**Background**

After a stroke, many patients cannot open or close their hand, and therapists move the fingers by hand for hours. We are a specialist maker of therapy equipment and sell through dealers, who also set up and repair it with hand tools. We need a soft robotic rehabilitation glove with its drive, for a right hand, size Small. We expect to sell 300 systems a year.

**Goals**

- Move all five digits separately, from straight through at least 220° for the index, middle and ring finger, 180° for the little finger and 100° for the thumb, counted over all joints of the digit.
- Close fully in at most 5 s.
- Press with 7 N (0.7 kg) at each fingertip.
- Leave the palm free to feel and grasp objects.
- Let the therapist set each digit's starting posture, up to 50° bent, and its closed limit. The closed limit must hold if the control fails.
- Let the therapist turn the force down to a third or less, whatever the computer asks.
- Free a digit by hand, without tools or power.
- Stop all digits with one control that bears a 200 N blow.

**Constraints**

- Fingertips are about 15 mm wide (little finger), 17 mm (long fingers) and 19 mm (thumb).
- Worn on hand and wrist: at most 250 g. Whole system: at most 3 kg.
- Anything not worn fits in 550 x 220 x 130 mm, and reaches a hand 1.2 m away.
- The forearm rests on the system with 50 N. Our arm support offers a 12 mm socket.
- Power comes from an approved 12 V, 60 W supply with a 5.5 x 2.1 mm plug; the therapy computer connects by a four-pole M8 lead.
- Used indoors, wiped daily, with occasional drips from above.
- Works cost: at most 1,500 euros.

The designer's answer:

**Where the motors go**

Five small actuators of 74 g weigh 370 g, so the 250 g limit keeps them off the hand. They go into a box on the table, and something must carry force to the fingers.

Pulling cords need a second set on the palm to close the hand, and the palm must stay free. Air bellows need a pump and valves, and their closed limit depends on pressure. A flexible rod that both pushes and pulls needs one line a digit, on the back of the hand only. I choose five rods in sheaths.

**Stroke, speed and thrust**

The wearer's joints are the pivots. The rod runs 8.5 mm above the crests of a spine on the finger, and the joint axes lie 7.9 mm below them, so the lever is 16.4 mm. I allow 245° for a long finger, 200° for the little finger and 120° for the thumb. As arcs these take 16.4 x 4.28 = 70 mm, 57 mm and 34 mm. The longest settings are 75, 60 and 40 mm. A bought actuator with 100 mm of stroke covers all five; at 20 mm/s a long finger closes in 3.5 s.

I estimate that 7 to 10 N at the tip of the middle or ring finger takes 18 to 34 N at the hand. A half turn of sheath at a friction of 0.1 multiplies this by e^0.31 = 1.37, so the actuator gives up to 47 N. It is rated at 50 N and peaks at 66 N; further bends eat into that margin. A quarter turn more would already take 34 x e^0.47 = 54 N, so the line's bends have to be added up and its friction measured before release. Its lead screw holds a relaxed finger without power, and its potentiometer needs no homing.

**A rod that bends but doesn't buckle**

In a fist the rod bends to a radius of about 27 mm. A solid 1.2 mm wire would see 190,000 x 1.2 / 54 = 4,200 MPa and stay bent. A strand of 0.24 mm wires sees 840 MPa, against a strength of 2,100; its fatigue life in repeated bending has still to be worked out and tested. The little finger bends tighter and gets 0.17 mm wires. A nylon jacket brings the rod to 2.5 mm.

In the box, 155 mm lie between the drawn-in coupling and the adjuster. With my estimated stiffness of 4,200 N mm², a bare rod buckles there at π² x 4,200 / 155² = 1.7 N. So it runs in a 3.5 mm stainless push tube, which slides through an acetal bush into a 4.5 mm brass guide tube.

**The spine on the finger**

On the finger, acetal eyelets in silicone loops guide the rod. The strip under them must lengthen as the finger bends: by about 7.9 x 4.28 = 34 mm on a long finger. A flat strip would have to stretch by more than half. I fold it instead. The index has seven folds, each 5.7 mm longer when flat, which gives 40 mm. Against a held finger the taut strip is the tie and the rod the strut; 34 N on 15 x 1.5 mm is 1.5 MPa. At a splice each piece is only 0.75 mm thick, which makes 3 MPa if the butted ends don't hold; the splices need a pull test.

The little finger has room for only three folds. They are deeper and give 3 x 8.5 = 25.5 mm, where about 28 are needed; the silicone stretches by the rest.

The spine is pressed in silicone of 80 Shore A, from the cap backward, each piece over the tail of the last. One mould makes all 22 folds of the long fingers, whatever their number on a finger, and a second makes the six deep ones. The price is a press cycle for each fold. Caps are softer, at 50 Shore A.

**Holding the fingertip, letting go of the hand**

The rod ends in a 3.5 mm steel ball, which passes the 3.7 mm eyelets and swings in a plate on the fingertip, so the rod isn't kinked. A sprung pin latches it. This plate and one inside the cap are glass-filled nylon, welded together through the cap's roof.

At the knuckle, the sheath ends in a plug whose round stud slides sideways into a clip. A ball detent of 2 to 3.5 N keeps it there. Pushed out by hand, it frees the finger. The thumb's clip has a 5 mm slot, too narrow for a finger's 5.5 mm stud, so a line set for a finger can't drive the thumb.

Clips, plugs, block plates and eyelets are moulded in acetal, which slides well on the rod's nylon. With 33 eyelets a glove, the yearly number is 9,900.

**Limits that don't trust the controller**

A slit collar is clamped on each push tube and meets the bush at the closed limit. The bush sits on the guide tube, which is bonded into a sliding brass adjuster with the sheath's end. Shifting the adjuster in by 17.5 mm starts a long finger 17.5 / 70 x 245 = 61° bent. Bush and sheath move together, so the closed limit stays true.

A knob sets the current limit of the motor bridges between 0.15 and 0.45 A. The stop button cuts the motor supply while the logic stays on. At the upper limit, five motors draw 5 x 0.45 x 12 = 27 W, within the 60 W supply.

**The box**

Five drives push with up to 330 N together. Two laser-cut aluminium rails tie anchor bar, saddle and bulkhead into a frame, so this force needn't pass through the folded tray. At their windows the rails have 2 x 24 mm², which gives 7 MPa.

The cost limit settles the lid. A mould for a 410 mm lid at some 40,000 euros, spread over three years, adds 44 euros to each; vacuum-formed ABS needs only a plug and a trim. Its skirt overlaps the tray's walls by 8 mm. A clear hatch on two knurled screws gives access to the collars. The board stands over the actuators, and each actuator's lead rises to its own socket.

**Wrap and forearm**

Foam-backed cloth is shaped on a last and closed by two straps over the forearm and wrist. The forearm lies in a padded trough of 3 mm ABS, cut flat and bent hot. An aluminium fitting with a 12 mm spigot carries it. With 50 N at the front edge, 82 mm away, the spigot sees 4,100 / 170 = 24 MPa, against a yield strength of some 275.

**Assembly and service**

The cloth is sewn first, then each finger piece is set on its plate and held by one clip screw. In the box, the frame goes in before actuators, adjusters and board. The lid follows with its grommets in place, and the clamp screws pass through them. Last, each rod is threaded through its eyelets and latched, and its plug slides into the clip. A dealer changes a finger piece by releasing the latch, pushing out the plug and taking out one screw. Whether hand tools also do for a line, or for an actuator with its pressed-in coupling pin, has to be tried.

**Check against the brief**

- Flexion: met, 245°, 200° and 120°. In a full fist the little finger's spine is flat and stretched by 2 to 3 mm.
- Closing time: met, 3.5 s at rated speed.
- 7 N at each fingertip: missed. While nothing ties the spine down, the force can drop on any finger that is held nearly straight. The little finger is estimated at only 5 to 6 N from half closed. Its force has to be worked out again with the spine held down, as the last paragraph asks; if it still falls short, the buyer must say whether 5 N will do there. Middle and ring finger are estimated at 7 to 10 N in mid-travel; these, the index and the thumb have to be worked out with the spine held down too, then tested.
- Free palm: met; the drive lies on the back of the hand. The fingertips, though, feel through 1.3 mm of silicone, the base of the thumb through its cloth sleeve, and the loops asked for below will cover a strip of each finger's gripping side.
- Starting posture: the range is met, 61°; the clamp screw's hold on the adjuster is to be tested. Closed limit: a mechanical stop that needs no control, but not yet shown to hold; the collar's grip has to be worked out against the actuator's 66 N, and tested.
- Force turned down: the current falls to a third, and the thrust to an estimated 15 N; to be tested.
- Release by hand: no tool or power needed; to be tested under load.
- Stop control: cuts all five motors. Two posts stand 25 mm from its centre to take the 200 N blow; to be tested.
- Fingertip fit: the caps are 14 to 19 mm wide inside and stretch; to be tested on hands.
- Mass: estimated at 175 g worn and 2.3 to 2.6 kg in all; to be weighed.
- Size: met, 456 x 187 x 110 mm over knobs and sheath ends. Line length: met, about 1.4 m.
- Arm rest: the 12 mm spigot bears 50 N; its clearance in the socket has still to be set, and the ABS round its two screws is to be tested.
- Supply and computer lead: met, with a 5.5 x 2.1 mm jack, about 28 of the 60 W with the logic, and a four-pole M8 socket.
- Wiping and drips: to be tested. A plain 6 mm hole in the lid would leave 0.5 mm open all round each M5 clamp screw, so each hole is 8 mm wide and holds a silicone grommet with a 4.8 mm bore, which closes round the screw. The hatch lies on the lid without a seal, and needs a gasket or a raised rim unless the test shows it dry.
- Cost: not costed; parts and labour have to be added up against the 1,500 euros before release. Five like actuators, sawn and laser-cut frame parts, the formed lid and the shared fold moulds serve it.

The main weak spot is that nothing ties the spine to the finger. Against a held finger it arches by an estimated 11 to 24 mm. If a nearly straight finger is held while some 35 mm more are fed, the arch can fold over and the force drops. A collar set to stay short of it would leave a long finger only 35 / 70 x 245 = 123° of the 220° asked. So each finger needs a soft loop round it that holds the spine down. Its place, its width and its pull on the skin have to be worked out, then its hold and comfort have to be tested, and the glove will go on less easily. The model below still lacks these loops, and it can't be released without them.

design.py (build123d, millimetres) builds the pieces and their assembly, and ends with product, the parts list, where each made piece names the folder of its shop programs. Part 1 of 3:

FILE: design.py
"""Soft robotic rehabilitation glove, right hand, size Small, with its five-channel drive unit.

Five linear actuators push and pull five flexible rods. Each rod runs in a sheath to a clip on a
knuckle block, then through the eyelets of a corrugated spine to the plate on a fingertip cap.
The wearer's joints are the axes: pushing a rod closes the finger, pulling opens it. Against a held
finger the rod draws the spine's folds taut, and rod and spine bend the finger as a couple.
"""

from functools import cache
from math import acos, asin, atan2, cos, degrees, floor, hypot, pi, radians, sin, sqrt, tan

from build123d import *


# ---------------------------------------------------------------- drive line
PEAK_N = 66  # of an actuator, with the force knob turned right up
# Push-pull core: spring-hard stainless strand 1 x 19, wires of 0.24, in a nylon jacket. It bears 110 N over its longest free span, 28 from the last eyelet to the ball.
# The little finger's, which bends tighter, is 1 x 37, wires of 0.17. In a fist the wires of both see about 850 of their 2100 MPa.
ROD_D, ROD_CORE_D = 2.5, 1.2
SHEATH_D = 4
SHEATH_BORE = 2.8
FERRULE_D, FERRULE_L, FERRULE_GRIP = 5, 12, 10  # crimped over the whole jacket at each end of a sheath
FERRULE_FLATS, FERRULE_NUT_L = 6, 2.5
FERRULE_THREAD, FERRULE_THREAD_L = 5, 7  # M5
FERRULE_TAP_L, FERRULE_DRILL_L = 8.3, 9.6
SLEEVE_D = 12  # braid round the five sheaths
BUNDLE_R = 3.5

# ---------------------------------------------------------------- spine: x along the finger, z off its back
LOOP_PITCH = 6.8
LOOP_T = 3
LOOP_R = 5.2
LOOP_FOOT_W = 11.5
LOOP_EDGE_R = 0.5
LOOP_SEAM_Z, LOOP_SEAM_W, LOOP_SEAM_H = 7.5, 0.3, 0.1  # a mould line across each side
EYE_Z = 8.5  # rod above the crests of the strip
STRIP_W = 15
STRIP_T = 1.5
FOLD_R = 0.7  # inside crests and troughs
# From the crests to the underside of a trough. Drawn flat, a long finger's fold is 5.7 longer, and a short digit's 8.5.
FOLD_DEPTHS = {"Spine link": 5.3, "Deep link": 6.7}
SPLICE_ANGLE = 60  # each way from the top of a crest
KEY_W, KEY_D, KEY_Z, KEY_NECK = 8, 1.5, 1.1, 0.8  # bead that locks a splice in its loop
EYELET_D = 8
EYELET_L = 5
EYELET_WAIST_D = 5.5
EYELET_BORE = 3.7  # lets the rod end pass
EYELET_FLARE = 0.5

# ---------------------------------------------------------------- knuckle block, about the middle of its clip
BLOCK_W = 16
BLOCK_TAIL_X = -18.5
BLOCK_TAIL_T = 3
BLOCK_PAD_X, BLOCK_PAD_R = -11, 1.5
BLOCK_T = 4.2
FIRST_LOOP_X = 16.2
FIRST_CREST_Z = 3
FIRST_CREST = Pos(FIRST_LOOP_X, 0, FIRST_CREST_Z)
CLIP_L, CLIP_W, CLIP_H = 14.5, 11, 4.5
CLIP_FLOOR = 1.8
CLIP_SLOT_W = 5.8
THUMB_SLOT_W = 5  # too narrow for the plug of a finger's line
CLIP_UNDERCUT_W, CLIP_UNDERCUT_H = 7.8, 1.4
CLIP_SCREW_D, CLIP_SCREW_L, CLIP_SCREW_HEAD = 2, 6, 3.8
CLIP_HOLE_D, CLIP_POCKET_D, CLIP_POCKET_H = 2.2, 4, 0.7
PLATE_L, PLATE_W, PLATE_T = 23, 18.6, 1.6
PLATE_RIM_H = 1.4
BOSS_D, BOSS_PILOT_D = 4.4, 1.6
PILLAR_X, PILLAR_D, PEG_D, PEG_H = 5.5, 3.4, 1.6, 1
STITCH_X, STITCH_Y, STITCH_HOLE_D = 8.3, 6.2, 1.2
MOULDED_PLAY, PLUG_PLAY = 0.2, 0.3
PLUG_REAR_X, PLUG_NOSE_X, PLUG_AXIS_Z = -12, 7, 8.5
PLUG_BARREL_D = 2 * (PLUG_AXIS_Z - CLIP_H)  # lies on both ends of the clip's top, so that the line's thrust doesn't pry on the stud alone
PLUG_FLARE_D, PLUG_FLARE_L, PLUG_ROOT_R = 4.4, 6, 0.25
PLUNGER_D, PLUNGER_L, PLUNGER_SEAT_D = 3, 4, 2.92
PLUNGER_COLLAR_D, PLUNGER_COLLAR_H, PLUNGER_BALL_D, PLUNGER_TRAVEL = 3.6, 0.6, 2.4, 0.7
DRAFT = 1

# ---------------------------------------------------------------- fingertip, from the crest of the last loop
CAPS = {"Little cap": (8.5, 38), "Finger cap": (9.3, 42), "Thumb cap": (10.3, 42)}  # tip radius, length
CAP_WALL = 1.3
CAP_FLARE = 0.7
CAP_SINK = 1  # top of the tip below the crests
CAP_MOUTH_X = 15
CAP_TAIL_X, CAP_TAIL_T, CAP_BLEND_X = 2.4, 3, 13  # the strip's full width runs out into the tongue
CAP_SEAM_W, CAP_SEAM_H = 0.4, 0.12  # the mould's parting line
CAP_PAD_W, CAP_PAD_DEPTH, CAP_PAD_SLOPE = 9, 4.5, 25  # under the front of the tip plate
# Shear joints for the ultrasonic weld: each post is 0.2 a side larger than its socket, and melts its way in until its collar meets the tip plate.
NAIL_POSTS_X, NAIL_POST_D, NAIL_POST_H, NAIL_COLLAR_D = (18.5, 28), 3, 1.9, 4.2
WELD_SOCKET_D, WELD_SOCKET_H, WELD_MOUTH_D, WELD_MOUTH_H = 2.6, 2.3, 3.2, 0.5  # the mouth centres the post, and takes the flash
NAIL_W, NAIL_T, NAIL_HOLLOW_R = 7.4, 1, 8
NAIL_ROOF_T, NAIL_SQUEEZE = 1.5, 0.25  # the cap's roof between nail plate and tip plate
TIP_REAR_X, TIP_CROWN_X, TIP_HEAD_X, TIP_NOSE_X = 4, 9, 16.5, 32.5
TIP_W, TIP_NOSE_W, TIP_WEB_W = 8.6, 6, 3.2
TIP_H, TIP_BASE_T, TIP_WEB_SLOPE, TIP_EDGE_R = 12.2, 2.8, 23, 0.8
TIP_WINDOW_X, TIP_WINDOW_Z, TIP_WINDOW_Y = (24, 27.5), (0.6, 1.9), 2.8  # a shallow recess in each side
# The rod end's ball comes up from below, past the latch pin, into a seat in the head. Its neck swings down between two lips, which take the pull.
BALL_D, BALL_X, BALL_Z, BALL_LIP_R, BALL_LIP_H = 3.5, 7.1, 8.4, 2.9, 2.2
BALL_SEAT_D = BALL_D + MOULDED_PLAY
BALL_SWING = (-6, 60)
ROD_END_NECK_D, ROD_END_NECK_L, ROD_END_BORE = 2.1, 3.2, 1.3
ROD_END_CUP_D, ROD_END_CUP_BORE, ROD_END_CUP_L, ROD_END_L = 3.3, 2.55, 1.5, 5.1  # the last from the ball's middle
LATCH_D, LATCH_X, LATCH_Z = 4.8, 10.4, 5.9
LATCH_PIN_D = LATCH_D - MOULDED_PLAY
# Along the latch pin from its head, which lies flush in the side toward the little finger and is pressed in with a pen's tip.
LATCH_SIDE_Y, LATCH_HEAD_T = -3.75, 0.5
LATCH_L, LATCH_WAIST_D, LATCH_WAIST_L, LATCH_TRAVEL = 7, 2.8, 3, 1.75
LATCH_BOSS_D, LATCH_BOSS_Y = 6.8, 6  # shuts the bore toward the next finger
SPRING_D, SPRING_WIRE, SPRING_L, SPRING_FREE_L, SPRING_COILS = 3.1, 0.35, 4.6, 6.2, 4  # 2.5 N fitted, 5.3 N pressed
SPRING_Z, SPRING_BORE = LATCH_L + LATCH_TRAVEL - SPRING_L, SPRING_D + MOULDED_PLAY
KEEPER_D, KEEPER_L = 1, 8  # stands in the latch pin's waist
KEEPER_AT = (LATCH_X + (LATCH_WAIST_D + KEEPER_D + MOULDED_PLAY) / 2, LATCH_SIDE_Y + LATCH_HEAD_T + LATCH_WAIST_L - KEEPER_D / 2, 0)
PIN_CHAMFER = 0.3

# ---------------------------------------------------------------- digits
# Flexion from the straight finger. The wearer's joints are the pivots; each is drawn under the folds that bend over it
FINGER_JOINTS = {"MCP": 80, "PIP": 90, "DIP": 75}
LITTLE_JOINTS = {"MCP": 70, "PIP": 85, "DIP": 45}  # its tip then meets the palm
THUMB_JOINTS = {"MCP": 50, "IP": 70}
SPREAD = 10  # each way, passive
PIVOT_Z = -7.9  # the wearer's axes under the crests: 6 under the skin, nearer the back of the finger than its pulp
END_JOINT_X = 13  # the DIP and the thumb's IP, under the cap's tongue
FINGER_STROKE, LITTLE_STROKE, THUMB_STROKE = 75, 60, 40  # the most that a stop collar can be set to, for the largest hand
# block: place of the knuckle block; bent: how far its joints are flexed as drawn;
# folds: twist, bend and sway from each loop to the next and to the cap; over: the joint that each fold serves.
DIGITS = {
    "thumb": dict(block=((76.5, 36.5, 132.5), (-42, 12, 48)), link="Deep link", cap="Thumb cap", joints=THUMB_JOINTS, stroke=THUMB_STROKE, bent={},
                  folds=[(0, 24, 0), (0, 8, 0), (0, 0, 0), (0, -3, 0)],
                  over=["MCP", "MCP", None, "IP"]),
    "index": dict(block=((106.5, -9.5, 146), (1, 31, -26)), link="Spine link", cap="Finger cap", joints=FINGER_JOINTS, stroke=FINGER_STROKE, bent={"MCP": 11, "PIP": 15, "DIP": 10},
                  folds=[(-2, 3, 1), (-3, 3, -2), (-2, 2, -3), (2, 9, -1), (2, 12, 0), (2, 9, 0), (2, 3, 0), (0, 13, 0)],
                  over=["MCP", "MCP", "spread", None, None, "PIP", "PIP", "DIP"]),
    "middle": dict(block=((101.5, -29.5, 147.5), (5, 32, -31)), link="Spine link", cap="Finger cap", joints=FINGER_JOINTS, stroke=FINGER_STROKE, bent={},
                   folds=[(-3, 8, -5), (-3, 14, -5), (-3, 4, -5), (3, -4, 2), (3, -5, 1), (2, -4, 1), (3, -6, 1), (3, -6, 1), (0, -5, 0)],
                   over=["MCP", "MCP", "MCP", "spread", None, "PIP", "PIP", "PIP", "DIP"]),
    "ring": dict(block=((94, -48, 147.5), (20, 24, -37)), link="Spine link", cap="Finger cap", joints=FINGER_JOINTS, stroke=FINGER_STROKE, bent={},
                 folds=[(-6, 12, -5), (-5, 11, -6), (-6, 4, -6), (1, -1, 0), (0, -4, 0), (1, -6, 0), (1, -6, 0), (0, -5, 0)],
                 over=["MCP", "MCP", "MCP", "spread", "PIP", "PIP", "PIP", "DIP"]),
    "little": dict(block=((84, -66, 145), (21, 20, -40)), link="Deep link", cap="Little cap", joints=LITTLE_JOINTS, stroke=LITTLE_STROKE, bent={},
                   folds=[(-6, 14, -6), (-6, 9, -7), (-6, -3, -6), (0, -4, 0)],
                   over=["MCP", "spread", "PIP", "DIP"]),
}

# ---------------------------------------------------------------- wrap
# The last on which the cloth is shaped: place, turn, half width, half height and fullness of each section.
ARM = [
    ((-177, -43, 110), (5, -12, 12), 38.5, 38.5, 2),
    ((-123, -32, 123), (5, -12, 12), 36, 36, 2),
    ((-79, -24, 133), (5, -12, 12), 34, 34, 2),
    ((-45, -17, 142), (5, -12, 12), 31, 31, 2),
    ((-18, -11, 148), (4, -7, 7), 29, 29, 2),
    ((1, -6, 156), (3, 2, -2), 30, 29.5, 2),
    ((22, -10, 153), (4, 12, -12), 29.5, 25.5, 2.1),
    ((45, -19, 146), (7, 18, -19), 34.5, 21.5, 2.4),
    ((67, -28, 136), (11, 21, -24), 40.5, 21.5, 2.7),
    ((83, -35, 127), (12, 22, -26), 42.5, 19.5, 2.8),
    ((100, -43, 119), (11, 23, -26), 42, 15.5, 2.8),
    ((112, -50, 112), (11, 23, -26), 41, 13, 2.8),
]
WRAP_T = 2
TAPE_T = 1.5
WRIST_SEAM = Location((31, -52, 147), (0, 11, -10))
# The wrap and its flap lap over each other along this plane: sewn on the thumb side, open under the straps on the other
WRAP_SPLIT = WRIST_SEAM * Location((0, 0, -45), (50, 0, 0))
WRAP_L, WRAP_LAP, FLAP_LAP = 135, 6, 10
# Cloth panels: place, length behind and ahead, depth below, height above the skin, and thickness.
PANELS = {
    "Wrap": (WRAP_SPLIT, WRAP_L, 0, WRAP_LAP, 0, WRAP_T),
    "Wrap flap": (WRAP_SPLIT * Rot(180, 0, 0), WRAP_L, 0, FLAP_LAP, -WRAP_T, WRAP_T),
    "Back panel": (WRIST_SEAM, 0, 60, 0, 0, WRAP_T),
    "Forearm panel": (Location((-0.5, -39, 150), (10, -2, 2)), 100, 0, 0, WRAP_T, TAPE_T),
    "Hand panel": (Location((60.5, -44.5, 157), (-18, 36, -14)), 66, 0, 0, WRAP_T, TAPE_T),
    "Knuckle band": (Location((63.5, -30, 149.5), (15, 24, -30)), 0, 43, 0, WRAP_T, TAPE_T),
}
BUCKLE_BAR_D, BUCKLE_BAR_X = 3.6, 6
# Buckles: place, turn, width of the tape.
BUCKLES = {"Wrist": ((15, -47, 145.5), (96, -19, 79), 25), "Forearm": ((-40, -53, 135.5), (105, 18, 100), 30)}
# Tapes: buckle, its side, slope from it, radius on the arm, degrees round the arm and degrees folded back.
TAPES = {
    "Wrist tab": ("Wrist", 0, 8, 20, 50, 49),
    "Wrist strap": ("Wrist", 180, 29, 39, 116, 100),
    "Forearm tab": ("Forearm", 0, 17, 34.5, 36, 35),
    "Forearm strap": ("Forearm", 180, 6, 34, 146, 110),
}
TAPE_LEAD = 2
# The straps have a pile on both faces. Hook tape, sewn under each strap's tail and along the shell's pad, clings to it with 0.1 N/mm2.
HOOK_T, SHELL_HOOK_L, SHELL_HOOK_X = 0.5, 90, -51
SEAM_W, SEAM_DEPTH, SEAM_BACK = 0.8, 0.2, 6.5  # two rows of stitches draw each tab in
GUARD_W, GUARD_T, GUARD_X, GUARD_SWAY = 14, 1, 9.5, -8
GUARD_STEPS = [(0.5, 13, -27), (22, 0, 0)], [(4, 0, 0)]  # ahead and behind
TAG_L, TAG_W, TAG_T = 23, 15, 0.5
TAG_SEAM_Y, TAG_STITCHES, TAG_STITCH_PITCH, NEEDLE_D = -2.8, 9, 2, 0.7
TAG_AT = ((0.5, -7.5, -2.2), (10, 0, 2))  # on the little finger's block
PATCH_W, PATCH_FRONT_X, PATCH_REAR_X = 21, 13, (-33, -46)
STAY_W, STAY_T, STAY_REAR_X, STAY_HOLE_D = 18, 1.5, (-27, -39), 1.6
THUMB_R, THUMB_FLAT, THUMB_CURL = 11, 6, 193  # the sleeve's two sides meet in a seam on the palm side
THUMB_REAR_X, THUMB_SWEEP = -24, 11.5  # its rear edge runs back on the outside of the thumb
GUIDE_W, GUIDE_FOOT, GUIDE_X, GUIDE_ROLL = 15, 12, -6, 18  # loop that holds the bundle on the forearm

# ---------------------------------------------------------------- forearm shell
SHELL_AT = ((-18, -16.5, 106.5), (-10, -19, 10))
SHELL_L, SHELL_HALF_GIRTH, SHELL_T = 105, 88, 3
SHELL_R, SHELL_FLAT = 37.5, 20
SHELL_RAKE, SHELL_NOSE, SHELL_CORNER_R = 0.47, 15, 14
PAD_T, PAD_INSET = 2, 2
FITTING_X = -82
FITTING_D, FITTING_T, FITTING_SCREW_X = 32, 7, 11
SPIGOT_D, SPIGOT_L = 12, 18  # goes into the socket of an arm support

# ---------------------------------------------------------------- drive unit: x along the stems, z = 0 on the chassis floor
SHEET_T = 2
FOOT_D, FOOT_H = 20, 6
UNIT_AT = ((190, 430, FOOT_H + SHEET_T), (0, 0, 180))
LANE_PITCH = 26
LANES = [(2 - k) * LANE_PITCH for k in range(5)]
AXIS_Z = 16
BOX_X0, BOX_X1, BOX_HALF_W, BOX_H = -24, 368, 84, 52
BEND_R = 2
# Miniature linear actuator, 100 stroke, 168 between its M4 eyes when drawn in; its digit is then straight.
ACTUATOR_L, ACTUATOR_STROKE = 168, 100
LUG_W, LUG_H = 9, 8
MOTOR_X0, MOTOR_X1, MOTOR_W, MOTOR_H = 7, 58, 20, 18
BARREL_X1, BARREL_W = 156, 14
STEM_D, STEM_L, STEM_TIP = 9, 128, 5
BAR_L, BAR_W = 128, 12
BAR_SCREWS_Y = (-1.5 * LANE_PITCH, 1.5 * LANE_PITCH)
BETWEEN_LANES = [(k - 1.5) * LANE_PITCH for k in range(4)]
ANCHOR_X, ANCHOR_W, ANCHOR_H = -4, 20, AXIS_Z - LUG_H / 2
SADDLE_X, SADDLE_H, SADDLE_SLOT_W = 146, AXIS_Z + BARREL_W / 2, BARREL_W + 0.2
SADDLE_STRAP_L = BAR_L - 2  # drops in between the rails
COUPLING_D, COUPLING_REAR, COUPLING_FRONT = 14, 7, 19
DOWEL_SEAT_D = 3.97  # reamed tight for a dowel ISO 2338 4 m6
SET_SCREW_X, SET_SCREW_L = 13, 5
PUSH_TUBE_D, PUSH_TUBE_WALL, PUSH_TUBE_L = 3.5, 0.4, 130
GUIDE_TUBE_D, GUIDE_TUBE_WALL = 4.5, 0.3
BUSH_D, BUSH_L, BUSH_LAND = 7.6, 14, 5.5  # passes the bulkhead's bore
BUSH_BORE, BUSH_FUNNEL_D, BUSH_SOCKET_D = PUSH_TUBE_D + 0.2, 5.6, GUIDE_TUBE_D - 0.1
COUPLING_SOCKET_D, COUPLING_FLOOR, COUPLING_BORE = STEM_D + 0.1, STEM_TIP + 0.5, PUSH_TUBE_D + 0.1
# Stop collar, about the push tube. Its foot rides over the chassis floor, and keeps its screw upright.
COLLAR_T, COLLAR_Y, COLLAR_Z, COLLAR_BORE = 8, (-6, 8), (1 - AXIS_Z, 5), PUSH_TUBE_D + 0.03
COLLAR_HINGE_T = 1  # behind the slit: it bends easily, so that a finger-tight screw grips the tube harder than the actuator pushes
COLLAR_SLIT_W, COLLAR_SLIT_Y, COLLAR_SCREW_Y, COLLAR_SCREW_L = 1, COLLAR_Y[0] + COLLAR_HINGE_T, 4.6, 10
COLLAR_TAP_L, COLLAR_DRILL_L = COLLAR_SCREW_L + 1.5, COLLAR_SCREW_L + 3
ADJUSTER_D, ADJUSTER_L, ADJUSTER_HEAD_D, ADJUSTER_HEAD_L = 8, 57, 14, 12
ADJUSTER_SHANK_R, ADJUSTER_BORE = ADJUSTER_D / 2 - 0.025, GUIDE_TUBE_D + 0.1
ADJUSTER_SHANK_L = ADJUSTER_L - ADJUSTER_HEAD_L
E_CLIP_D, E_CLIP_T, E_CLIP_GROOVE = 7, 0.9, (1.5, 2.5)  # DIN 6799
BULKHEAD_T, BULKHEAD_H = 20, 28
BULKHEAD_X = BOX_X1 - BEND_R - 1 - BULKHEAD_T / 2
ADJUSTER_X = BULKHEAD_X - BULKHEAD_T / 2 - E_CLIP_GROOVE[1]  # drawn right out
GUIDE_FLOOR_X = ADJUSTER_X + ADJUSTER_SHANK_L
# The clamps' knobs stand over the lid, low and high by turns.
CLAMP_THREAD, CLAMP_SCREW_L, TALL_CLAMP_SCREW_L, KNOB_D, KNOB_H = 5, 50, 70, 16, 12
# Two rails tie the bars into a frame, so that the thrust doesn't pass through the chassis. Places are x, from the bar's own, and z.
RAIL_X0, RAIL_X1 = ANCHOR_X - ANCHOR_W / 2, BULKHEAD_X + BULKHEAD_T / 2
BARS_X = {"Anchor bar": 0, "Saddle": SADDLE_X, "Bulkhead": BULKHEAD_X}
RAIL_SCREWS = {"Anchor bar": [(-8.5, 6)], "Saddle": [(0, 4.5)], "Bulkhead": [(-4, 6)]}
RAIL_DOWELS = {"Anchor bar": [(1.5, 6)], "Saddle": [], "Bulkhead": [(5, 6), (0, 23)]}
RAIL_DOWEL_D, RAIL_DOWEL_L, RAIL_DOWEL_DEPTH, RAIL_DOWEL_FIT = 3, 8, 7, 0.03  # tight in the bars, free in the rails
RAIL_EASED_D = 3.15  # at the bulkhead's upper dowel: takes up the scatter of its distance from the lower one
RAIL_WINDOWS_X, RAIL_WINDOW = (42, 106, 186, 250, 314), (56, 16)
BLIND_TAP_L, BLIND_DRILL_L = 10, 12
BOARD_L, BOARD_W, BOARD_T, BOARD_X = 100, 150, 1.6, 85
BOARD_CORNER_R, BOARD_HOLE_D = 3, 3.2
BOARD_HOLES = [(x, y) for x in (-45, 45) for y in (-70, 70)] + [(-22, y) for y in BETWEEN_LANES[1:3]]
BOARD_POST_L, LID_POST_L = 30, 60
# Sockets on the board.
ACTUATOR_SOCKET_X = -43
SOCKETS = {"supply": (-26, 67), "stop": (0, 67), "link": (30, -68), "force": (-4, -39)}
SOCKET_H = 10
STOP_X, STOP_HOLE_D, STOP_DEPTH = 307, 22.5, 36  # IEC 60947-5-1, 22 mm panel hole
POST_Y = 74
# Two of the posts stand beside the stop button, and take the blow on it.
LID_POSTS = [(x, y) for x in (-10, 172, 354) for y in (-POST_Y, POST_Y)] + [(STOP_X + way * 21, way * LANE_PITCH / 2) for way in (-1, 1)]
FEET = [(x, y) for x in (16, 330) for y in (-64, 64)]
LID_T, LID_H, LID_GAP, LID_R, LID_DRAFT = 3.1, 16, 3, 8, 4  # sheet of 4, thinned by forming
LID_CLAMP_HOLE_D = 8
GROMMET_D, GROMMET_BORE, GROMMET_LIP_T = 12, 4.8, 1.2  # the bore is tight on the clamp screw
# A clear hatch on two knurled screws covers the opening through which the stop collars are set.
HATCH_X, HATCH_L, HATCH_W, HATCH_T, HATCH_R = 229.5, 103, 162, 2, 6
HATCH_OPENING, HATCH_SCREW_L = (91, 132), 12
HATCH_POSTS = [(HATCH_X, y) for y in (-POST_Y, POST_Y)]
PANEL_Z = 36
JACK_Y, SWITCH_Y, LINK_Y = 20, 50, -50
FORCE_AT, FORCE_HOLE_D, FORCE_TURN = (-15, 28), 7.4, 270  # potentiometer that sets the current limit
SWITCH_HOLE = (19.4, 13.1)  # 19.2 x 12.9 and the powder coat
CLEAR_M3, CLEAR_M4, CLEAR_M8 = 3.4, 4.5, 8.4
CORES = {3: 2.5, 4: 3.3, 5: 4.2}  # tap drills
COUNTERSINK_M3 = 6.72  # ISO 10642
CHAMFER, LEAD_IN = 0.5, 0.4

SUBTRACT, INTERSECT = Mode.SUBTRACT, Mode.INTERSECT
ON_FLOOR = (Align.CENTER, Align.CENTER, Align.MIN)


# ================================================================ shared features
def peg(d, start, end, end_d=None):
    """A cylinder or cone from one point to another."""
    way = Vector(end) - Vector(start)
    plane = Plane(start, z_dir=way)
    return Solid.make_cylinder(d / 2, way.length, plane) if end_d is None else Solid.make_cone(d / 2, end_d / 2, way.length, plane)


def slab(x0, x1, y0, y1, z0, z1):
    return Solid.make_box(x1 - x0, y1 - y0, z1 - z0, Plane((x0, y0, z0)))


def turned(*profile):
    """A solid of revolution about z, from its half section (r, z)."""
    with BuildPart() as part:
        with BuildSketch(Plane.XZ):
            Polygon(*profile, align=None)
        revolve(axis=Axis.Z)
    return part.part


def hexagon(across_flats, z0, z1):
    with BuildPart() as part:
        with BuildSketch(Plane.XY.offset(z0)):
            RegularPolygon(across_flats / 2, 6, major_radius=False)
        extrude(amount=z1 - z0)
    return part.part


def blind_thread(d, at, way, tap_depth, drill_depth):
    return [peg(size, at, Vector(at) + Vector(way) * depth) for size, depth in ((d, tap_depth), (CORES[d], drill_depth))]


def ribbon_side(steps, t):
    """Section of a tape from x = 0 onward. Each step: a straight, then a bend's inner radius and angle (+ folds up)."""
    with BuildSketch() as section:
        with BuildLine():
            ends = []
            for level in (0, t):
                at, way = Vector(0, level), Vector(1, 0)
                for straight, radius, angle in steps:
                    if straight:
                        at = Line(at, at + way * straight) @ 1
                    if angle:
                        arc = JernArc(at, way, radius + (t - level if angle > 0 else level), angle)
                        at, way = arc @ 1, arc % 1
                ends.append(at)
            Line(*ends)
            Line((0, 0), (0, t))
        make_face()
    return section.sketch


def ribbon(ahead, behind, t, width):
    with BuildPart() as part:
        for steps, x_dir in ((ahead, 1), (behind, -1)):
            extrude(Plane((0, 0, 0), (x_dir, 0, 0), (0, -x_dir, 0)) * ribbon_side(steps, t), width / 2, both=True)
    return part.part


def point(frame, x=0, y=0, z=0):
    return (frame * Pos(x, y, z)).position


def heading(frame, x=0, y=0, z=0):
    return point(frame, x, y, z) - frame.position


# ================================================================ finger pieces
CREST_R = FOLD_R + STRIP_T / 2  # of the strip's middle


def splice_end(radius):
    return radius * sin(radians(SPLICE_ANGLE)), radius * cos(radians(SPLICE_ANGLE)) - CREST_R


def crest_layer(inner, outer):
    """The part of a crest that is spliced, between two radii."""
    with BuildPart() as part:
        with BuildSketch(Plane.XZ):
            with BuildLine():
                arcs = [CenterArc((0, -CREST_R), radius, 90 - SPLICE_ANGLE, 2 * SPLICE_ANGLE) for radius in (inner, outer)]
                for end in (0, 1):
                    Line(*[arc @ end for arc in arcs])
            make_face()
        extrude(amount=STRIP_W / 2, both=True)
    return part.part


def splice_tail():
    """The lower half of a crest with its bead. The piece before it is moulded over both."""
    with BuildPart() as part:
        add(crest_layer(FOLD_R, CREST_R))
        with BuildSketch(Plane.XZ), Locations((0, KEY_Z)):
            Circle(KEY_D / 2)
            Rectangle(KEY_NECK, KEY_Z + STRIP_T / 4, align=(Align.CENTER, Align.MAX))
        extrude(amount=KEY_W / 2, both=True)
    return part.part


def loop_on_crest():
    with BuildPart() as part:
        with BuildSketch(Plane.YZ):
            with BuildLine():
                crown = CenterArc((0, EYE_Z), LOOP_R, 90, -100)
                side = TangentArc(crown @ 1, (LOOP_FOOT_W / 2, 0), tangent=crown % 1)
                Polyline(side @ 1, (0, 0), crown @ 0)
            make_face()
            mirror(about=Plane.YZ)
        extrude(amount=LOOP_T / 2, both=True)
        fillet([e for e in part.edges() if abs(e.center().X) > LOOP_T / 4 and e.center().Z > 0.1], LOOP_EDGE_R)
        with Locations((0, 0, LOOP_SEAM_Z)):
            Box(LOOP_T - 2.5 * LOOP_EDGE_R, 2 * (sqrt(LOOP_R**2 - (EYE_Z - LOOP_SEAM_Z) ** 2) + LOOP_SEAM_H), LOOP_SEAM_W)
        add(peg(EYELET_WAIST_D, (-LOOP_T, 0, EYE_Z), (LOOP_T, 0, EYE_Z)), mode=SUBTRACT)
        add(crest_layer(FOLD_R, FOLD_R + STRIP_T))
    return part.part


def fold_steps(name):
    """From one splice, through the trough, to the next."""
    drop = FOLD_DEPTHS[name] - STRIP_T / 2 - 2 * CREST_R
    span = hypot(LOOP_PITCH / 2, drop)
    leg, slope = sqrt(span**2 - (2 * CREST_R) ** 2), degrees(atan2(drop, LOOP_PITCH / 2) + asin(2 * CREST_R / span))
    return [(0, FOLD_R, SPLICE_ANGLE - slope), (leg, FOLD_R, 2 * slope), (leg, FOLD_R, SPLICE_ANGLE - slope)]


def make_link(name):
    """One fold of the corrugated strip with its loop, in 80 Shore A. It is drawn out as the finger bends, and its pull holds the rod down."""
    with BuildPart() as part:
        with Locations((LOOP_PITCH, 0)):
            add(loop_on_crest())
            add(splice_tail(), mode=SUBTRACT)
        with BuildSketch(Plane.XZ), Locations(splice_end(FOLD_R)):
            add(ribbon_side(fold_steps(name), STRIP_T), rotation=-SPLICE_ANGLE)
        extrude(amount=STRIP_W / 2, both=True)
        add(splice_tail())
    return part.part


def make_spine_link():
    return make_link("Spine link")


def make_deep_link():
    return make_link("Deep link")


def make_eyelet():
    with BuildPart() as part:
        with BuildSketch(Plane.XZ) as section:
            bore, waist, rim, half = EYELET_BORE / 2, EYELET_WAIST_D / 2, EYELET_D / 2, EYELET_L / 2
            upper = [(waist, LOOP_T / 2), (rim, LOOP_T / 2), (rim, half), (bore + EYELET_FLARE, half), (bore, half - 2 * EYELET_FLARE)]
            Polygon(*upper, *[(r, -z) for r, z in reversed(upper)], align=None)
            fillet([v for v in section.vertices() if v.X > rim - 0.01 and abs(v.Y) > half - 0.01], 0.6)
        revolve(axis=Axis.Z)
    return part.part


def block_cavity():
    """The knuckle block with the spine's tail still in it, about its loop's crest."""
    with BuildPart() as part:
        with BuildSketch(Plane.XY.offset(-FIRST_CREST_Z)) as sole:
            Rectangle(FIRST_LOOP_X - BLOCK_TAIL_X, BLOCK_W, align=(Align.MAX, Align.CENTER))
            fillet(sole.vertices().group_by(Axis.X)[0], 2)
        extrude(amount=BLOCK_TAIL_T)
        fillet([e for e in part.edges().group_by(Axis.Z)[-1] if e.center().X < -0.1], 0.5)
        with BuildSketch(Plane.XY.offset(BLOCK_TAIL_T - FIRST_CREST_Z)) as pad:
            with Locations((BLOCK_PAD_X - FIRST_LOOP_X, 0)):
                Rectangle(FIRST_LOOP_X + 0.5 - BLOCK_PAD_X, BLOCK_W - 1.4, align=(Align.MIN, Align.CENTER))
            fillet(pad.vertices().group_by(Axis.X)[0], 3)
        extrude(amount=BLOCK_T - BLOCK_TAIL_T, taper=30)
        fillet([e for e in part.edges().group_by(Axis.Z)[-1] if e.center().X < -LOOP_T], BLOCK_PAD_R)
        add(loop_on_crest())
        add(block_holes(FIRST_CREST_Z), mode=SUBTRACT)
    return part.part


def block_holes(depth):
    return [peg(d, (x - FIRST_LOOP_X, 0, -depth), (x - FIRST_LOOP_X, 0, BLOCK_T)) for x, d in plate_posts()]


def make_knuckle_block():
    with BuildPart() as part:
        add(block_cavity())
        add(splice_tail(), mode=SUBTRACT)
    return part.part


def plate_posts():
    """Place and diameter of the posts that rise from the plate through the block, and carry the clip."""
    return [(-PILLAR_X, PILLAR_D), (0, BOSS_D), (PILLAR_X, PILLAR_D)]


def side_entry(width, z, height, reach):
    """A round-ended slot with a flared mouth that opens toward the little finger."""
    with BuildPart() as part:
        with BuildSketch(Plane.XY.offset(z)):
            Circle(width / 2)
            side = [(width / 2, 0), (width / 2 + 0.05, 1 - CLIP_W / 2), (width / 2 + 0.5, -CLIP_W / 2), (width / 2 + 0.5, -reach)]
            Polygon(*[(-x, y) for x, y in side], *reversed(side), align=None)
        extrude(amount=height)
    return part.part


def clip_undercut(reach):
    return side_entry(CLIP_UNDERCUT_W, CLIP_FLOOR, CLIP_UNDERCUT_H, reach)


def clip_sockets():
    return [peg(PEG_D + MOULDED_PLAY, (x, 0, 0), (x, 0, PEG_H + MOULDED_PLAY)) for x in (-PILLAR_X, PILLAR_X)]


def make_clip(slot_w=CLIP_SLOT_W):
    """The pocket over its screw takes the ball of the plug's plunger."""
    with BuildPart() as part:
        with BuildSketch():
            RectangleRounded(CLIP_L, CLIP_W, 1.5)
        extrude(amount=CLIP_H, taper=DRAFT)
        fillet(part.edges().group_by(Axis.Z)[-1], 0.5)
        add([clip_undercut(CLIP_W), side_entry(slot_w, CLIP_FLOOR, CLIP_H, CLIP_W), *clip_sockets()], mode=SUBTRACT)
        with Locations((0, 0, CLIP_FLOOR - CLIP_POCKET_H)):
            Cylinder(CLIP_POCKET_D / 2, CLIP_POCKET_H, align=ON_FLOOR, mode=SUBTRACT)
            CounterSinkHole(CLIP_HOLE_D / 2, CLIP_SCREW_HEAD / 2, counter_sink_angle=90)
    return part.part


def make_thumb_clip():
    return make_clip(THUMB_SLOT_W)


def make_block_plate():
    """Sewn to the band, through its holes and over the notches of its rims. Block and clip come off it from above."""
    with BuildPart() as part:
        with BuildSketch(Plane.XY.offset(-PLATE_T)):
            RectangleRounded(PLATE_L, PLATE_W, 0.8)
        extrude(amount=PLATE_T + PLATE_RIM_H, taper=DRAFT)
        Box(PLATE_L, BLOCK_W + 0.1, PLATE_RIM_H, align=ON_FLOOR, mode=SUBTRACT)
        with Locations((-STITCH_X, 0, PLATE_RIM_H / 2), (STITCH_X, 0, PLATE_RIM_H / 2)):
            Box(1, PLATE_W, PLATE_RIM_H, align=ON_FLOOR, mode=SUBTRACT)
        add([peg(d, (x, 0, 0), (x, 0, BLOCK_T), d - 0.15) for x, d in plate_posts()])
        add([peg(PEG_D, (x, 0, BLOCK_T), (x, 0, BLOCK_T + PEG_H)) for x in (-PILLAR_X, PILLAR_X)])
        Hole(BOSS_PILOT_D / 2)
        with GridLocations(2 * STITCH_X, 2 * STITCH_Y, 2, 2):
            Hole(STITCH_HOLE_D / 2)
    return part.part


def plug_bore(d, length, reach=0):
    return peg(d, (PLUG_REAR_X - reach, 0, PLUG_AXIS_Z), (PLUG_REAR_X + length, 0, PLUG_AXIS_Z))


def plug_flare():
    return peg(SHEATH_BORE, (PLUG_NOSE_X - PLUG_FLARE_L, 0, PLUG_AXIS_Z), (PLUG_NOSE_X, 0, PLUG_AXIS_Z), PLUG_FLARE_D)


def plunger_seat(reach):
    collar, step, top = (PLUNGER_COLLAR_D + 0.1) / 2, CLIP_FLOOR + PLUNGER_COLLAR_H, CLIP_FLOOR + PLUNGER_L + MOULDED_PLAY
    return turned((0, CLIP_FLOOR - reach), (collar, CLIP_FLOOR - reach), (collar, step), (PLUNGER_SEAT_D / 2, step), (PLUNGER_SEAT_D / 2, top), (0, top))


def plug_moulding(slot_w):
    flange, neck, lip = (CLIP_UNDERCUT_W - PLUG_PLAY) / 2, (slot_w - PLUG_PLAY) / 2, CLIP_FLOOR + CLIP_UNDERCUT_H - MOULDED_PLAY
    with BuildPart() as part:
        add(plug_bore(PLUG_BARREL_D, PLUG_NOSE_X - PLUG_REAR_X))
        fillet(part.edges().sort_by(Axis.X)[-1], 0.6)
        add(turned((0, CLIP_FLOOR), (flange, CLIP_FLOOR), (flange, lip - 0.2), (flange - 0.2, lip), (neck, lip), (neck, PLUG_AXIS_Z), (0, PLUG_AXIS_Z)))
        fillet(part.edges().filter_by(GeomType.CIRCLE).filter_by_position(Axis.Z, lip - 0.1, lip + 0.1).sort_by(SortBy.RADIUS)[0], PLUG_ROOT_R)
        add([plug_bore(SHEATH_BORE, PLUG_NOSE_X - PLUG_REAR_X), plug_flare(), plunger_seat(1)], mode=SUBTRACT)
    return part.part


def make_sheath_plug(slot_w=CLIP_SLOT_W):
    """Its round stud slides sideways into the clip with the rod threaded, and swivels there. Pushed out again, it frees the finger at once"""
    with BuildPart() as part:
        add(plug_moulding(slot_w))
        add(blind_thread(FERRULE_THREAD, (PLUG_REAR_X, 0, PLUG_AXIS_Z), (1, 0, 0), FERRULE_TAP_L, FERRULE_DRILL_L), mode=SUBTRACT)
    return part.part


def make_thumb_plug():
    return make_sheath_plug(THUMB_SLOT_W)


def tip_plan():
    r, run = TIP_NOSE_W / 2, TIP_NOSE_X - TIP_NOSE_W / 2 - TIP_REAR_X
    taper = atan2(TIP_W / 2, run) - asin(r / hypot(TIP_W / 2, run))
    x, y = TIP_NOSE_X - r + r * sin(taper), r * cos(taper)
    with BuildSketch() as plan:
        with BuildLine():
            Polyline((x, y), (TIP_REAR_X, TIP_W / 2), (TIP_REAR_X, -TIP_W / 2), (x, -y))
            ThreePointArc((x, -y), (TIP_NOSE_X, 0), (x, y))
        make_face()
        fillet(plan.vertices().group_by(Axis.X)[0], 1.8)
    return plan.sketch


@cache
def tip_body():
    """The tip plate's outside: a round-topped head on a low base, and a rounded web that runs down to the nose."""
    with BuildPart() as part:
        with BuildSketch(Plane.XZ):
            with BuildLine():
                Polyline((TIP_CROWN_X, TIP_H), (0, TIP_H), (0, 0), (TIP_HEAD_X, 0))
                RadiusArc((TIP_CROWN_X, TIP_H), (TIP_HEAD_X, 0), TIP_HEAD_X)
            make_face()
        extrude(amount=TIP_W, both=True)
        with BuildSketch(Plane.YZ) as crown:
            Trapezoid(TIP_W + 1, TIP_H - 0.1, 86, align=(Align.CENTER, Align.MIN))
            fillet(crown.vertices().group_by(Axis.Y)[-1], 3.5)
        extrude(amount=TIP_NOSE_X, mode=INTERSECT)
        fillet([e for e in part.edges() if e.center().X > TIP_CROWN_X and e.center().Z > 0.1], TIP_EDGE_R)
        with BuildSketch(Plane.YZ.offset(TIP_CROWN_X)) as web:
            Trapezoid(TIP_WEB_W + 2 * TIP_H * tan(radians(2 * DRAFT)), TIP_H - 0.2, 90 - 2 * DRAFT, align=(Align.CENTER, Align.MIN))
            fillet(web.vertices().group_by(Axis.Y)[-1], 1.3)
        extrude(amount=TIP_NOSE_X - TIP_CROWN_X + 0.5, dir=Vector(1, 0, 0).rotate(Axis.Y, TIP_WEB_SLOPE))
        extrude(tip_plan(), TIP_H, dir=(0, 0, 1), taper=DRAFT, mode=INTERSECT)
        with BuildPart() as base:
            extrude(tip_plan(), TIP_BASE_T, dir=(0, 0, 1), taper=DRAFT)
            fillet(base.edges().group_by(Axis.Z)[-1], TIP_EDGE_R)
        with BuildPart() as boss:
            with BuildSketch(Plane.XZ) as arch, Locations((LATCH_X, 0)):
                Trapezoid(LATCH_BOSS_D + 2 * LATCH_Z * tan(radians(DRAFT)), LATCH_Z + LATCH_BOSS_D / 2, 90 - DRAFT, align=(Align.CENTER, Align.MIN))
                fillet(arch.vertices().group_by(Axis.Y)[-1], LATCH_BOSS_D / 2 - 0.2)
            extrude(amount=-TIP_W)
            split(bisect_by=Plane((0, LATCH_BOSS_Y, LATCH_Z), z_dir=Vector(0, 1, 0).rotate(Axis.X, DRAFT)), keep=Keep.BOTTOM)
            fillet([e for e in boss.faces().sort_by(Axis.Y)[-1].edges() if e.center().Z > 0.1], TIP_EDGE_R)
    return part.part


BALL = Pos(BALL_X, 0, BALL_Z)
LATCH = Location((LATCH_X, LATCH_SIDE_Y, LATCH_Z), (-90, 0, 0))


def tip_ball_seat():
    """A bore from the underside, which ends in a dome."""
    with BuildPart() as part:
        with BuildSketch(Plane.XZ):
            with BuildLine():
                Polyline((0, BALL_SEAT_D / 2), (0, -BALL_Z), (BALL_SEAT_D / 2 + 0.1, -BALL_Z), (BALL_SEAT_D / 2, 0))
                CenterArc((0, 0), BALL_SEAT_D / 2, 0, 90)
            make_face()
        revolve(axis=Axis.Z)
    return BALL * part.part


def tip_throat(reach):
    """The room in which the rod end swings, open to the rear and below."""
    wide, narrow = BALL_D / 2, (ROD_END_NECK_D + MOULDED_PLAY) / 2
    with BuildPart() as part:
        with BuildSketch(Plane.XZ):
            with BuildLine():
                lip = ThreePointArc(*[(-sqrt(BALL_LIP_R**2 - z**2), z) for z in (BALL_LIP_H, 0, -BALL_LIP_H)])
                Polyline(lip @ 1, (0, -BALL_LIP_H), (0, -BALL_Z), (-reach, -BALL_Z), (-reach, BALL_LIP_H), lip @ 0)
            make_face()
        extrude(amount=wide, both=True)
        add(slab(-reach, 0, -narrow, narrow, -BALL_Z, narrow + MOULDED_PLAY))
    return BALL * part.part


def tip_latch_bore(reach):
    return LATCH * peg(LATCH_D, (0, 0, -reach), (0, 0, LATCH_L + LATCH_TRAVEL))


def tip_window(way, reach):
    return slab(*TIP_WINDOW_X, *sorted((way * TIP_WINDOW_Y, way * reach)), *TIP_WINDOW_Z)


def on_posts(*profile):
    """A solid of revolution at each of the nail plate's posts."""
    return [Pos(x, 0, 0) * turned((0, profile[0][1]), *profile, (0, profile[-1][1])) for x in NAIL_POSTS_X]


def weld_sockets():
    mouth, socket = WELD_MOUTH_D / 2, WELD_SOCKET_D / 2
    return on_posts((mouth, 0), (mouth, WELD_MOUTH_H - (mouth - socket) / 2), (socket, WELD_MOUTH_H), (socket, WELD_SOCKET_H))


def nail_collars(z):
    return on_posts((NAIL_COLLAR_D / 2, z), (NAIL_COLLAR_D / 2, 0))


def nail_plan(width):
    with BuildSketch() as plan, Locations((sum(NAIL_POSTS_X) / 2, 0)):
        SlotCenterToCenter(NAIL_POSTS_X[1] - NAIL_POSTS_X[0], width)
    return plan.sketch


def tip_moulding():
    with BuildPart() as part:
        add(tip_body())
        for hollow in (*weld_sockets(), tip_window(1, TIP_W), tip_window(-1, TIP_W), tip_ball_seat(), tip_throat(BALL_X), tip_latch_bore(1)):
            add(hollow, mode=SUBTRACT)
    return part.part


def make_tip_plate():
    with BuildPart() as part:
        add(tip_moulding())
        with Locations(KEEPER_AT):
            Cylinder(KEEPER_D / 2, KEEPER_L + MOULDED_PLAY, align=ON_FLOOR, mode=SUBTRACT)
    return part.part


def make_nail_plate():
    """Lies inside the cap. Its posts are welded into the tip plate by ultrasound, 12 mm2 each, and the cap's roof is squeezed between the two"""
    top = NAIL_SQUEEZE - NAIL_ROOF_T
    with BuildPart() as part:
        extrude(Pos(0, 0, top) * nail_plan(NAIL_W), -1.7 * NAIL_T)
        fillet(part.edges().group_by(Axis.Z)[0], 0.4)
        with BuildSketch(Plane.YZ), Locations((0, top - NAIL_T - NAIL_HOLLOW_R)):
            Circle(NAIL_HOLLOW_R)
        extrude(amount=TIP_NOSE_X, mode=SUBTRACT)
        add([*nail_collars(top), *on_posts((NAIL_POST_D / 2, 0), (NAIL_POST_D / 2, NAIL_POST_H))])
    return part.part


def make_latch_pin():
    """Its spring holds it under the rod end's ball; pressed in, it brings its waist there instead. The keeper and the bore's floor are its stops."""
    r, waist, land = LATCH_PIN_D / 2, LATCH_WAIST_D / 2, LATCH_HEAD_T + LATCH_WAIST_L
    with BuildPart() as part:
        add(turned((0, 0), (r, 0), (r, LATCH_HEAD_T), (waist, LATCH_HEAD_T), (waist, land), (r, land), (r, LATCH_L), (0, LATCH_L)))
        chamfer(part.edges().sort_by(Axis.Z)[-1], PIN_CHAMFER)
        add(peg(SPRING_BORE, (0, 0, SPRING_Z), (0, 0, LATCH_L)), mode=SUBTRACT)
    return part.part


def make_latch_spring():
    return tube(SPRING_D, SPRING_WIRE, SPRING_L)


def make_rod_end():
    """Ball and neck are swaged on the rod's bared core, and the cup on its jacket. It passes the eyelets. The ball's middle is z = 0"""
    with BuildPart() as part:
        Sphere(BALL_D / 2)
        add([peg(ROD_END_NECK_D, (0, 0, -ROD_END_NECK_L), (0, 0, 0)), peg(ROD_END_CUP_D, (0, 0, -ROD_END_L), (0, 0, -ROD_END_NECK_L))])
        Hole(ROD_END_BORE / 2)
        add(peg(ROD_END_CUP_BORE, (0, 0, -ROD_END_L), (0, 0, ROD_END_CUP_L - ROD_END_L)), mode=SUBTRACT)
    return part.part


def thimble(name, inset, rear):
    """The cap's cone with its round tip, less inset, from x = rear."""
    r, length = CAPS[name]
    centre = length - r
    with BuildPart() as part:
        with BuildSketch(Plane((0, 0, -r - CAP_SINK), (1, 0, 0), (0, 1, 0))):
            with BuildLine():
                Polyline((length - inset, 0), (rear, 0), (rear, r + CAP_FLARE - inset), (CAP_MOUTH_X - 1, r + CAP_FLARE - inset), (centre, r - inset))
                CenterArc((centre, 0), r - inset, 0, 90)
            make_face()
        revolve(axis=Axis((0, 0, -r - CAP_SINK), (1, 0, 0)))
    return part.part


def cap_pad():
    with BuildPart() as part:
        foot = CAP_PAD_W + 2 * CAP_PAD_DEPTH * tan(radians(CAP_PAD_SLOPE))
        extrude(Pos(0, 0, -CAP_PAD_DEPTH) * nail_plan(foot), CAP_PAD_DEPTH, taper=CAP_PAD_SLOPE)
        fillet(part.edges().group_by(Axis.Z)[-1], 1.5)
    return part.part


def nail_seat():
    with BuildPart() as part:
        extrude(Pos(0, 0, -CAP_PAD_DEPTH) * nail_plan(NAIL_W), CAP_PAD_DEPTH - NAIL_ROOF_T)
    return part.part

def cap_tail():
    """From the splice under the last loop into the tongue."""
    with BuildPart() as part:
        for x, width, top, t in ((CAP_TAIL_X, STRIP_W, 0, CAP_TAIL_T), (CAP_BLEND_X, TIP_NOSE_W, CAP_FLARE - CAP_SINK - 0.6, CAP_WALL / 2)):
            with BuildSketch(Plane.YZ.offset(x)), Locations((0, top)):
                Rectangle(width, t, align=(Align.CENTER, Align.MAX))
        loft()
        with BuildSketch(Plane.XZ):
            Polygon(splice_end(FOLD_R + STRIP_T), splice_end(FOLD_R), (CAP_TAIL_X - FOLD_R, -CAP_TAIL_T), (CAP_TAIL_X, -CAP_TAIL_T), (CAP_TAIL_X, 0), align=None)
        extrude(amount=STRIP_W / 2, both=True)
        add(splice_tail())
    return part.part


def make_cap(name):
    """In 50 Shore A."""
    r, length = CAPS[name]
    axis_z = -r - CAP_SINK
    with BuildPart() as part:
        add(thimble(name, 0, 2))
        add(thimble(name, -CAP_SEAM_H, 2) & slab(0, 2 * length, -2 * r, 2 * r, axis_z - CAP_SEAM_W / 2, axis_z + CAP_SEAM_W / 2))
        # The palm side is open up to the mouth. A tongue runs on under the tip plate's head, free of it, and bends over the wearer's end joint.
        with BuildSketch(Plane.XZ) as opening:
            Polygon((0, 3 * axis_z), (CAP_MOUTH_X, 3 * axis_z), (CAP_MOUTH_X, axis_z + 3.5), (0, axis_z + 7), align=None)
            fillet(opening.vertices().group_by(Axis.X)[-1].sort_by(Axis.Y)[-1], 4)
        extrude(amount=2 * r, both=True, mode=SUBTRACT)
        add(cap_pad())
        add(cap_tail())
        add([thimble(name, CAP_WALL, -1), nail_seat(), *nail_collars(-CAP_PAD_DEPTH)], mode=SUBTRACT)
    return part.part


def make_little_cap():
    return make_cap("Little cap")


def make_finger_cap():
    return make_cap("Finger cap")


def make_thumb_cap():
    return make_cap("Thumb cap")


# ================================================================ wrap
def arm_section(frame, half_width, half_height, fullness):
    halves = []
    for way in (1, -1):
        turns = [pi * k / 8 for k in range(9)]
        radii = [way * (abs(cos(t)) ** fullness + abs(sin(t)) ** fullness) ** (-1 / fullness) for t in turns]
        points = [point(frame, 0, half_width * r * cos(t), half_height * r * sin(t)) for t, r in zip(turns, radii)]
        rise = heading(frame, z=way * half_height * pi / 8)
        halves.append(Edge.make_spline(points, [rise, -rise], parameters=list(range(9)), scale=False))
    return Wire(halves)


def even(rows, count=22):
    """Sections at even steps, on smooth curves through the given ones."""
    flat = [(*at, *turn, *sizes) for at, turn, *sizes in rows]
    steps = [hypot((Vector(b[:3]) - Vector(a[:3])).length, b[6] - a[6]) for a, b in zip(flat, flat[1:])]
    rates = [[(v - u) / h for u, v in zip(a, b)] for a, b, h in zip(flat, flat[1:], steps)]
    slopes = [rates[0], *([(p + q) / 2 for p, q in zip(a, b)] for a, b in zip(rates, rates[1:])), rates[-1]]
    for i in range(count):
        s, k = i * sum(steps) / (count - 1), 0
        while k < len(steps) - 1 and s > steps[k]:
            s, k = s - steps[k], k + 1
        t, h = s / steps[k], steps[k]
        yield [(1 + 2 * t) * (1 - t) ** 2 * a + t * (1 - t) ** 2 * h * p + t * t * (3 - 2 * t) * b + t * t * (t - 1) * h * q for a, b, p, q in zip(flat[k], flat[k + 1], slopes[k], slopes[k + 1])]


def last(height, frame=Location()):
    """The arm, grown by height, as seen from frame."""
    return Solid.make_loft([arm_section(frame.inverse() * Location(tuple(r[:3]), tuple(r[3:6])), r[6] + height, r[7] + height, r[8]) for r in even(ARM)])


def panel_frame(name):
    return PANELS[name][0]


def make_panel(name):
    behind, ahead, depth, height, t = PANELS[name][1:]
    with BuildPart() as part:
        add(last(height + t, panel_frame(name)))
        add(slab(-behind, ahead, -150, 150, -depth, 150), mode=INTERSECT)
        add(last(height, panel_frame(name)), mode=SUBTRACT)
    return part.part


def make_wrap():
    return make_panel("Wrap")


def make_wrap_flap():
    return make_panel("Wrap flap")


def make_back_panel():
    return make_panel("Back panel")


def make_forearm_panel():
    return make_panel("Forearm panel")


def make_hand_panel():
    return make_panel("Hand panel")


def make_knuckle_band():
    return make_panel("Knuckle band")


def tape_steps(name):
    """A tape lies on the arm, turns round the buckle's bar, and lies back on itself; a strap, on its hook tape."""
    radius, round_arm, folded_back = TAPES[name][3:]
    bar, upper = BUCKLE_BAR_D / 2, radius + TAPE_T + (HOOK_T if name.endswith("strap") else 0.1)
    span = hypot(TAPE_LEAD, radius + TAPE_T + bar)
    slope = degrees(acos((upper - bar) / span) - atan2(TAPE_LEAD, radius + TAPE_T + bar))
    ahead = [(TAPE_LEAD / 2, radius, -round_arm), (TAPE_LEAD, 0, 0)]
    behind = [(TAPE_LEAD / 2, bar, 180 + slope), (sqrt(span**2 - (upper - bar) ** 2), upper, folded_back - slope), (TAPE_LEAD, 0, 0)]
    return ahead, behind


def make_tape(name):
    return ribbon(*tape_steps(name), TAPE_T, BUCKLES[TAPES[name][0]][2])


def tape_frame(name):
    buckle, side, slope = TAPES[name][:3]
    return Location(*BUCKLES[buckle][:2]) * Rot(0, 0, side) * Pos(BUCKLE_BAR_X, 0, 0) * Rot(0, slope, 0) * Pos(TAPE_LEAD / 2, 0, -BUCKLE_BAR_D / 2 - TAPE_T)


def make_tab(name):
    """Stitched across at its end, and again near the buckle."""
    buckle, _, _, radius, _, end = TAPES[name]
    _, upper, arc = tape_steps(name)[1][1]
    with BuildPart() as part:
        add(make_tape(name))
        with Locations(*[Location((TAPE_LEAD / 2, 0, -radius), (0, angle, 0)) * Pos(-back, 0, upper + TAPE_T) for angle, back in ((end, 0), (end - arc, SEAM_BACK))]):
            Box(SEAM_W, BUCKLES[buckle][2], 2 * SEAM_DEPTH, mode=SUBTRACT)
    return part.part


def make_wrist_tab():
    return make_tab("Wrist tab")


def make_wrist_strap():
    return make_tape("Wrist strap")


def make_forearm_tab():
    return make_tab("Forearm tab")


def make_forearm_strap():
    return make_tape("Forearm strap")


def hook_steps(buckle):
    """Half of the hook tape under a strap's tail."""
    _, upper, arc = tape_steps(f"{buckle} strap")[1][1]
    return [(HOOK_T / 2, upper - HOOK_T, -arc / 2)]


def hook_frame(buckle):
    radius, _, folded_back = TAPES[f"{buckle} strap"][3:]
    return tape_frame(f"{buckle} strap") * Location((TAPE_LEAD / 2, 0, -radius), (0, folded_back + hook_steps(buckle)[0][2], 0)) * Pos(0, 0, radius + TAPE_T)


def make_hook_tape(buckle):
    return ribbon(hook_steps(buckle), hook_steps(buckle), HOOK_T, BUCKLES[buckle][2])


def make_wrist_hook_tape():
    return make_hook_tape("Wrist")


def make_forearm_hook_tape():
    return make_hook_tape("Forearm")


def make_shell_hook_tape():
    with BuildPart() as part:
        with BuildSketch():
            RectangleRounded(SHELL_HOOK_L, SHELL_FLAT, 3)
        extrude(amount=HOOK_T)
    return part.part


def make_buckle(name):
    with BuildPart() as part:
        with BuildSketch(mode=Mode.PRIVATE) as outline:
            RectangleRounded(2 * BUCKLE_BAR_X, BUCKLES[name][2] + 7, 3.4)
        with BuildSketch(Plane.XZ), Locations((BUCKLE_BAR_X, 0)):
            Circle(BUCKLE_BAR_D / 2)
        sweep(path=outline.wire())
    return part.part


GUIDE_STEPS = [(1, SLEEVE_D / 2 - 0.5, -90), (6.7, TAPE_T, 70), (GUIDE_FOOT, 0, 0)]


def make_line_guide():
    return ribbon(GUIDE_STEPS, GUIDE_STEPS, TAPE_T, GUIDE_W)


def make_knuckle_guard():
    """A smooth tongue, sewn in under a block's plate: it lies on the knuckle, so that the folds can't pinch the skin."""
    return ribbon(*GUARD_STEPS, GUARD_T, GUARD_W)


def make_size_tag():
    with BuildPart() as part:
        with BuildSketch():
            RectangleRounded(TAG_L, TAG_W, 0.5, align=(Align.CENTER, Align.MAX))
            with Locations((0, TAG_SEAM_Y)), GridLocations(TAG_STITCH_PITCH, 0, TAG_STITCHES, 1):
                Circle(NEEDLE_D / 2, mode=SUBTRACT)
        extrude(amount=TAG_T)
    return part.part


def thumb_tongue(width, rear_x):
    with BuildSketch() as outline:
        Polygon((rear_x[0], -width / 2), (PATCH_FRONT_X, -width / 2), (PATCH_FRONT_X, width / 2), (rear_x[1], width / 2), align=None)
        fillet(outline.vertices(), 3)
    return outline.sketch


def make_thumb_patch():
    """Covers the stay, under the thumb's block."""
    with BuildPart() as part:
        extrude(thumb_tongue(PATCH_W, PATCH_REAR_X), TAPE_T)
    return part.part


def make_thumb_stay():
    """Cemented between patch and sleeve, then stitched through with the block's plate: it keeps the block from tipping or backing away"""
    with BuildPart() as part:
        extrude(thumb_tongue(STAY_W, STAY_REAR_X), STAY_T)
        with Locations((-STITCH_X, 0)), GridLocations(2 * STITCH_X, 2 * STITCH_Y, 3, 2):
            Hole(STAY_HOLE_D / 2)
    return part.part


def sleeve_rows():
    half = THUMB_FLAT / 2 + radians(THUMB_CURL) * (THUMB_R + TAPE_T / 2)
    return [(half * k / 16, THUMB_REAR_X + THUMB_SWEEP * sin(pi * k / 16), PATCH_FRONT_X) for k in range(-16, 17)]


def make_thumb_sleeve():
    """Closed round the base of the thumb, and sewn to the glove along its rear edge"""
    return draped(sleeve_rows(), THUMB_R, TAPE_T, THUMB_FLAT)


# ================================================================ forearm shell
def shell_rows(inset):
    """The flat blank: for places round the girth, its rear and front edge."""
    half, corner = SHELL_HALF_GIRTH - inset, SHELL_CORNER_R
    steps = [((half - corner) * k / 14, 0) for k in range(15)] + [(half - corner * (1 - sin(radians(a))), corner * (1 - cos(radians(a)))) for a in (18, 36, 54, 72)]
    rows = [(u, inset - SHELL_L + cut, -inset - cut - SHELL_RAKE * (hypot(u, SHELL_NOSE) - SHELL_NOSE)) for u, cut in steps]
    return [(-u, rear, front) for u, rear, front in rows[:0:-1]] + rows


def draped(rows, radius, t, middle=SHELL_FLAT):
    """A blank with a flat middle, whose sides curl up on an inner radius."""
    with BuildPart() as part:
        for u, rear, front in rows:
            flat = max(-middle / 2, min(middle / 2, u))
            place = Pos(0, flat, radius + t) * Rot(degrees((u - flat) / (radius + t / 2)), 0, 0) * Pos(rear, 0, -radius - t)
            with BuildSketch(Plane(place * Plane.XZ.location)):
                Rectangle(front - rear, t, align=Align.MIN)
        loft()
    return part.part


def make_forearm_shell():
    with BuildPart() as part:
        add(draped(shell_rows(0), SHELL_R, SHELL_T))
        with Locations((FITTING_X, 0, SHELL_T)), GridLocations(2 * FITTING_SCREW_X, 0, 2, 1):
            CounterSinkHole(CLEAR_M3 / 2, COUNTERSINK_M3 / 2, depth=2 * SHELL_T, counter_sink_angle=90)
    return part.part


def pad_rows():
    return [(u * 0.95, rear, front) for u, rear, front in shell_rows(PAD_INSET)]


def make_shell_pad():
    return draped(pad_rows(), SHELL_R - PAD_T, PAD_T)
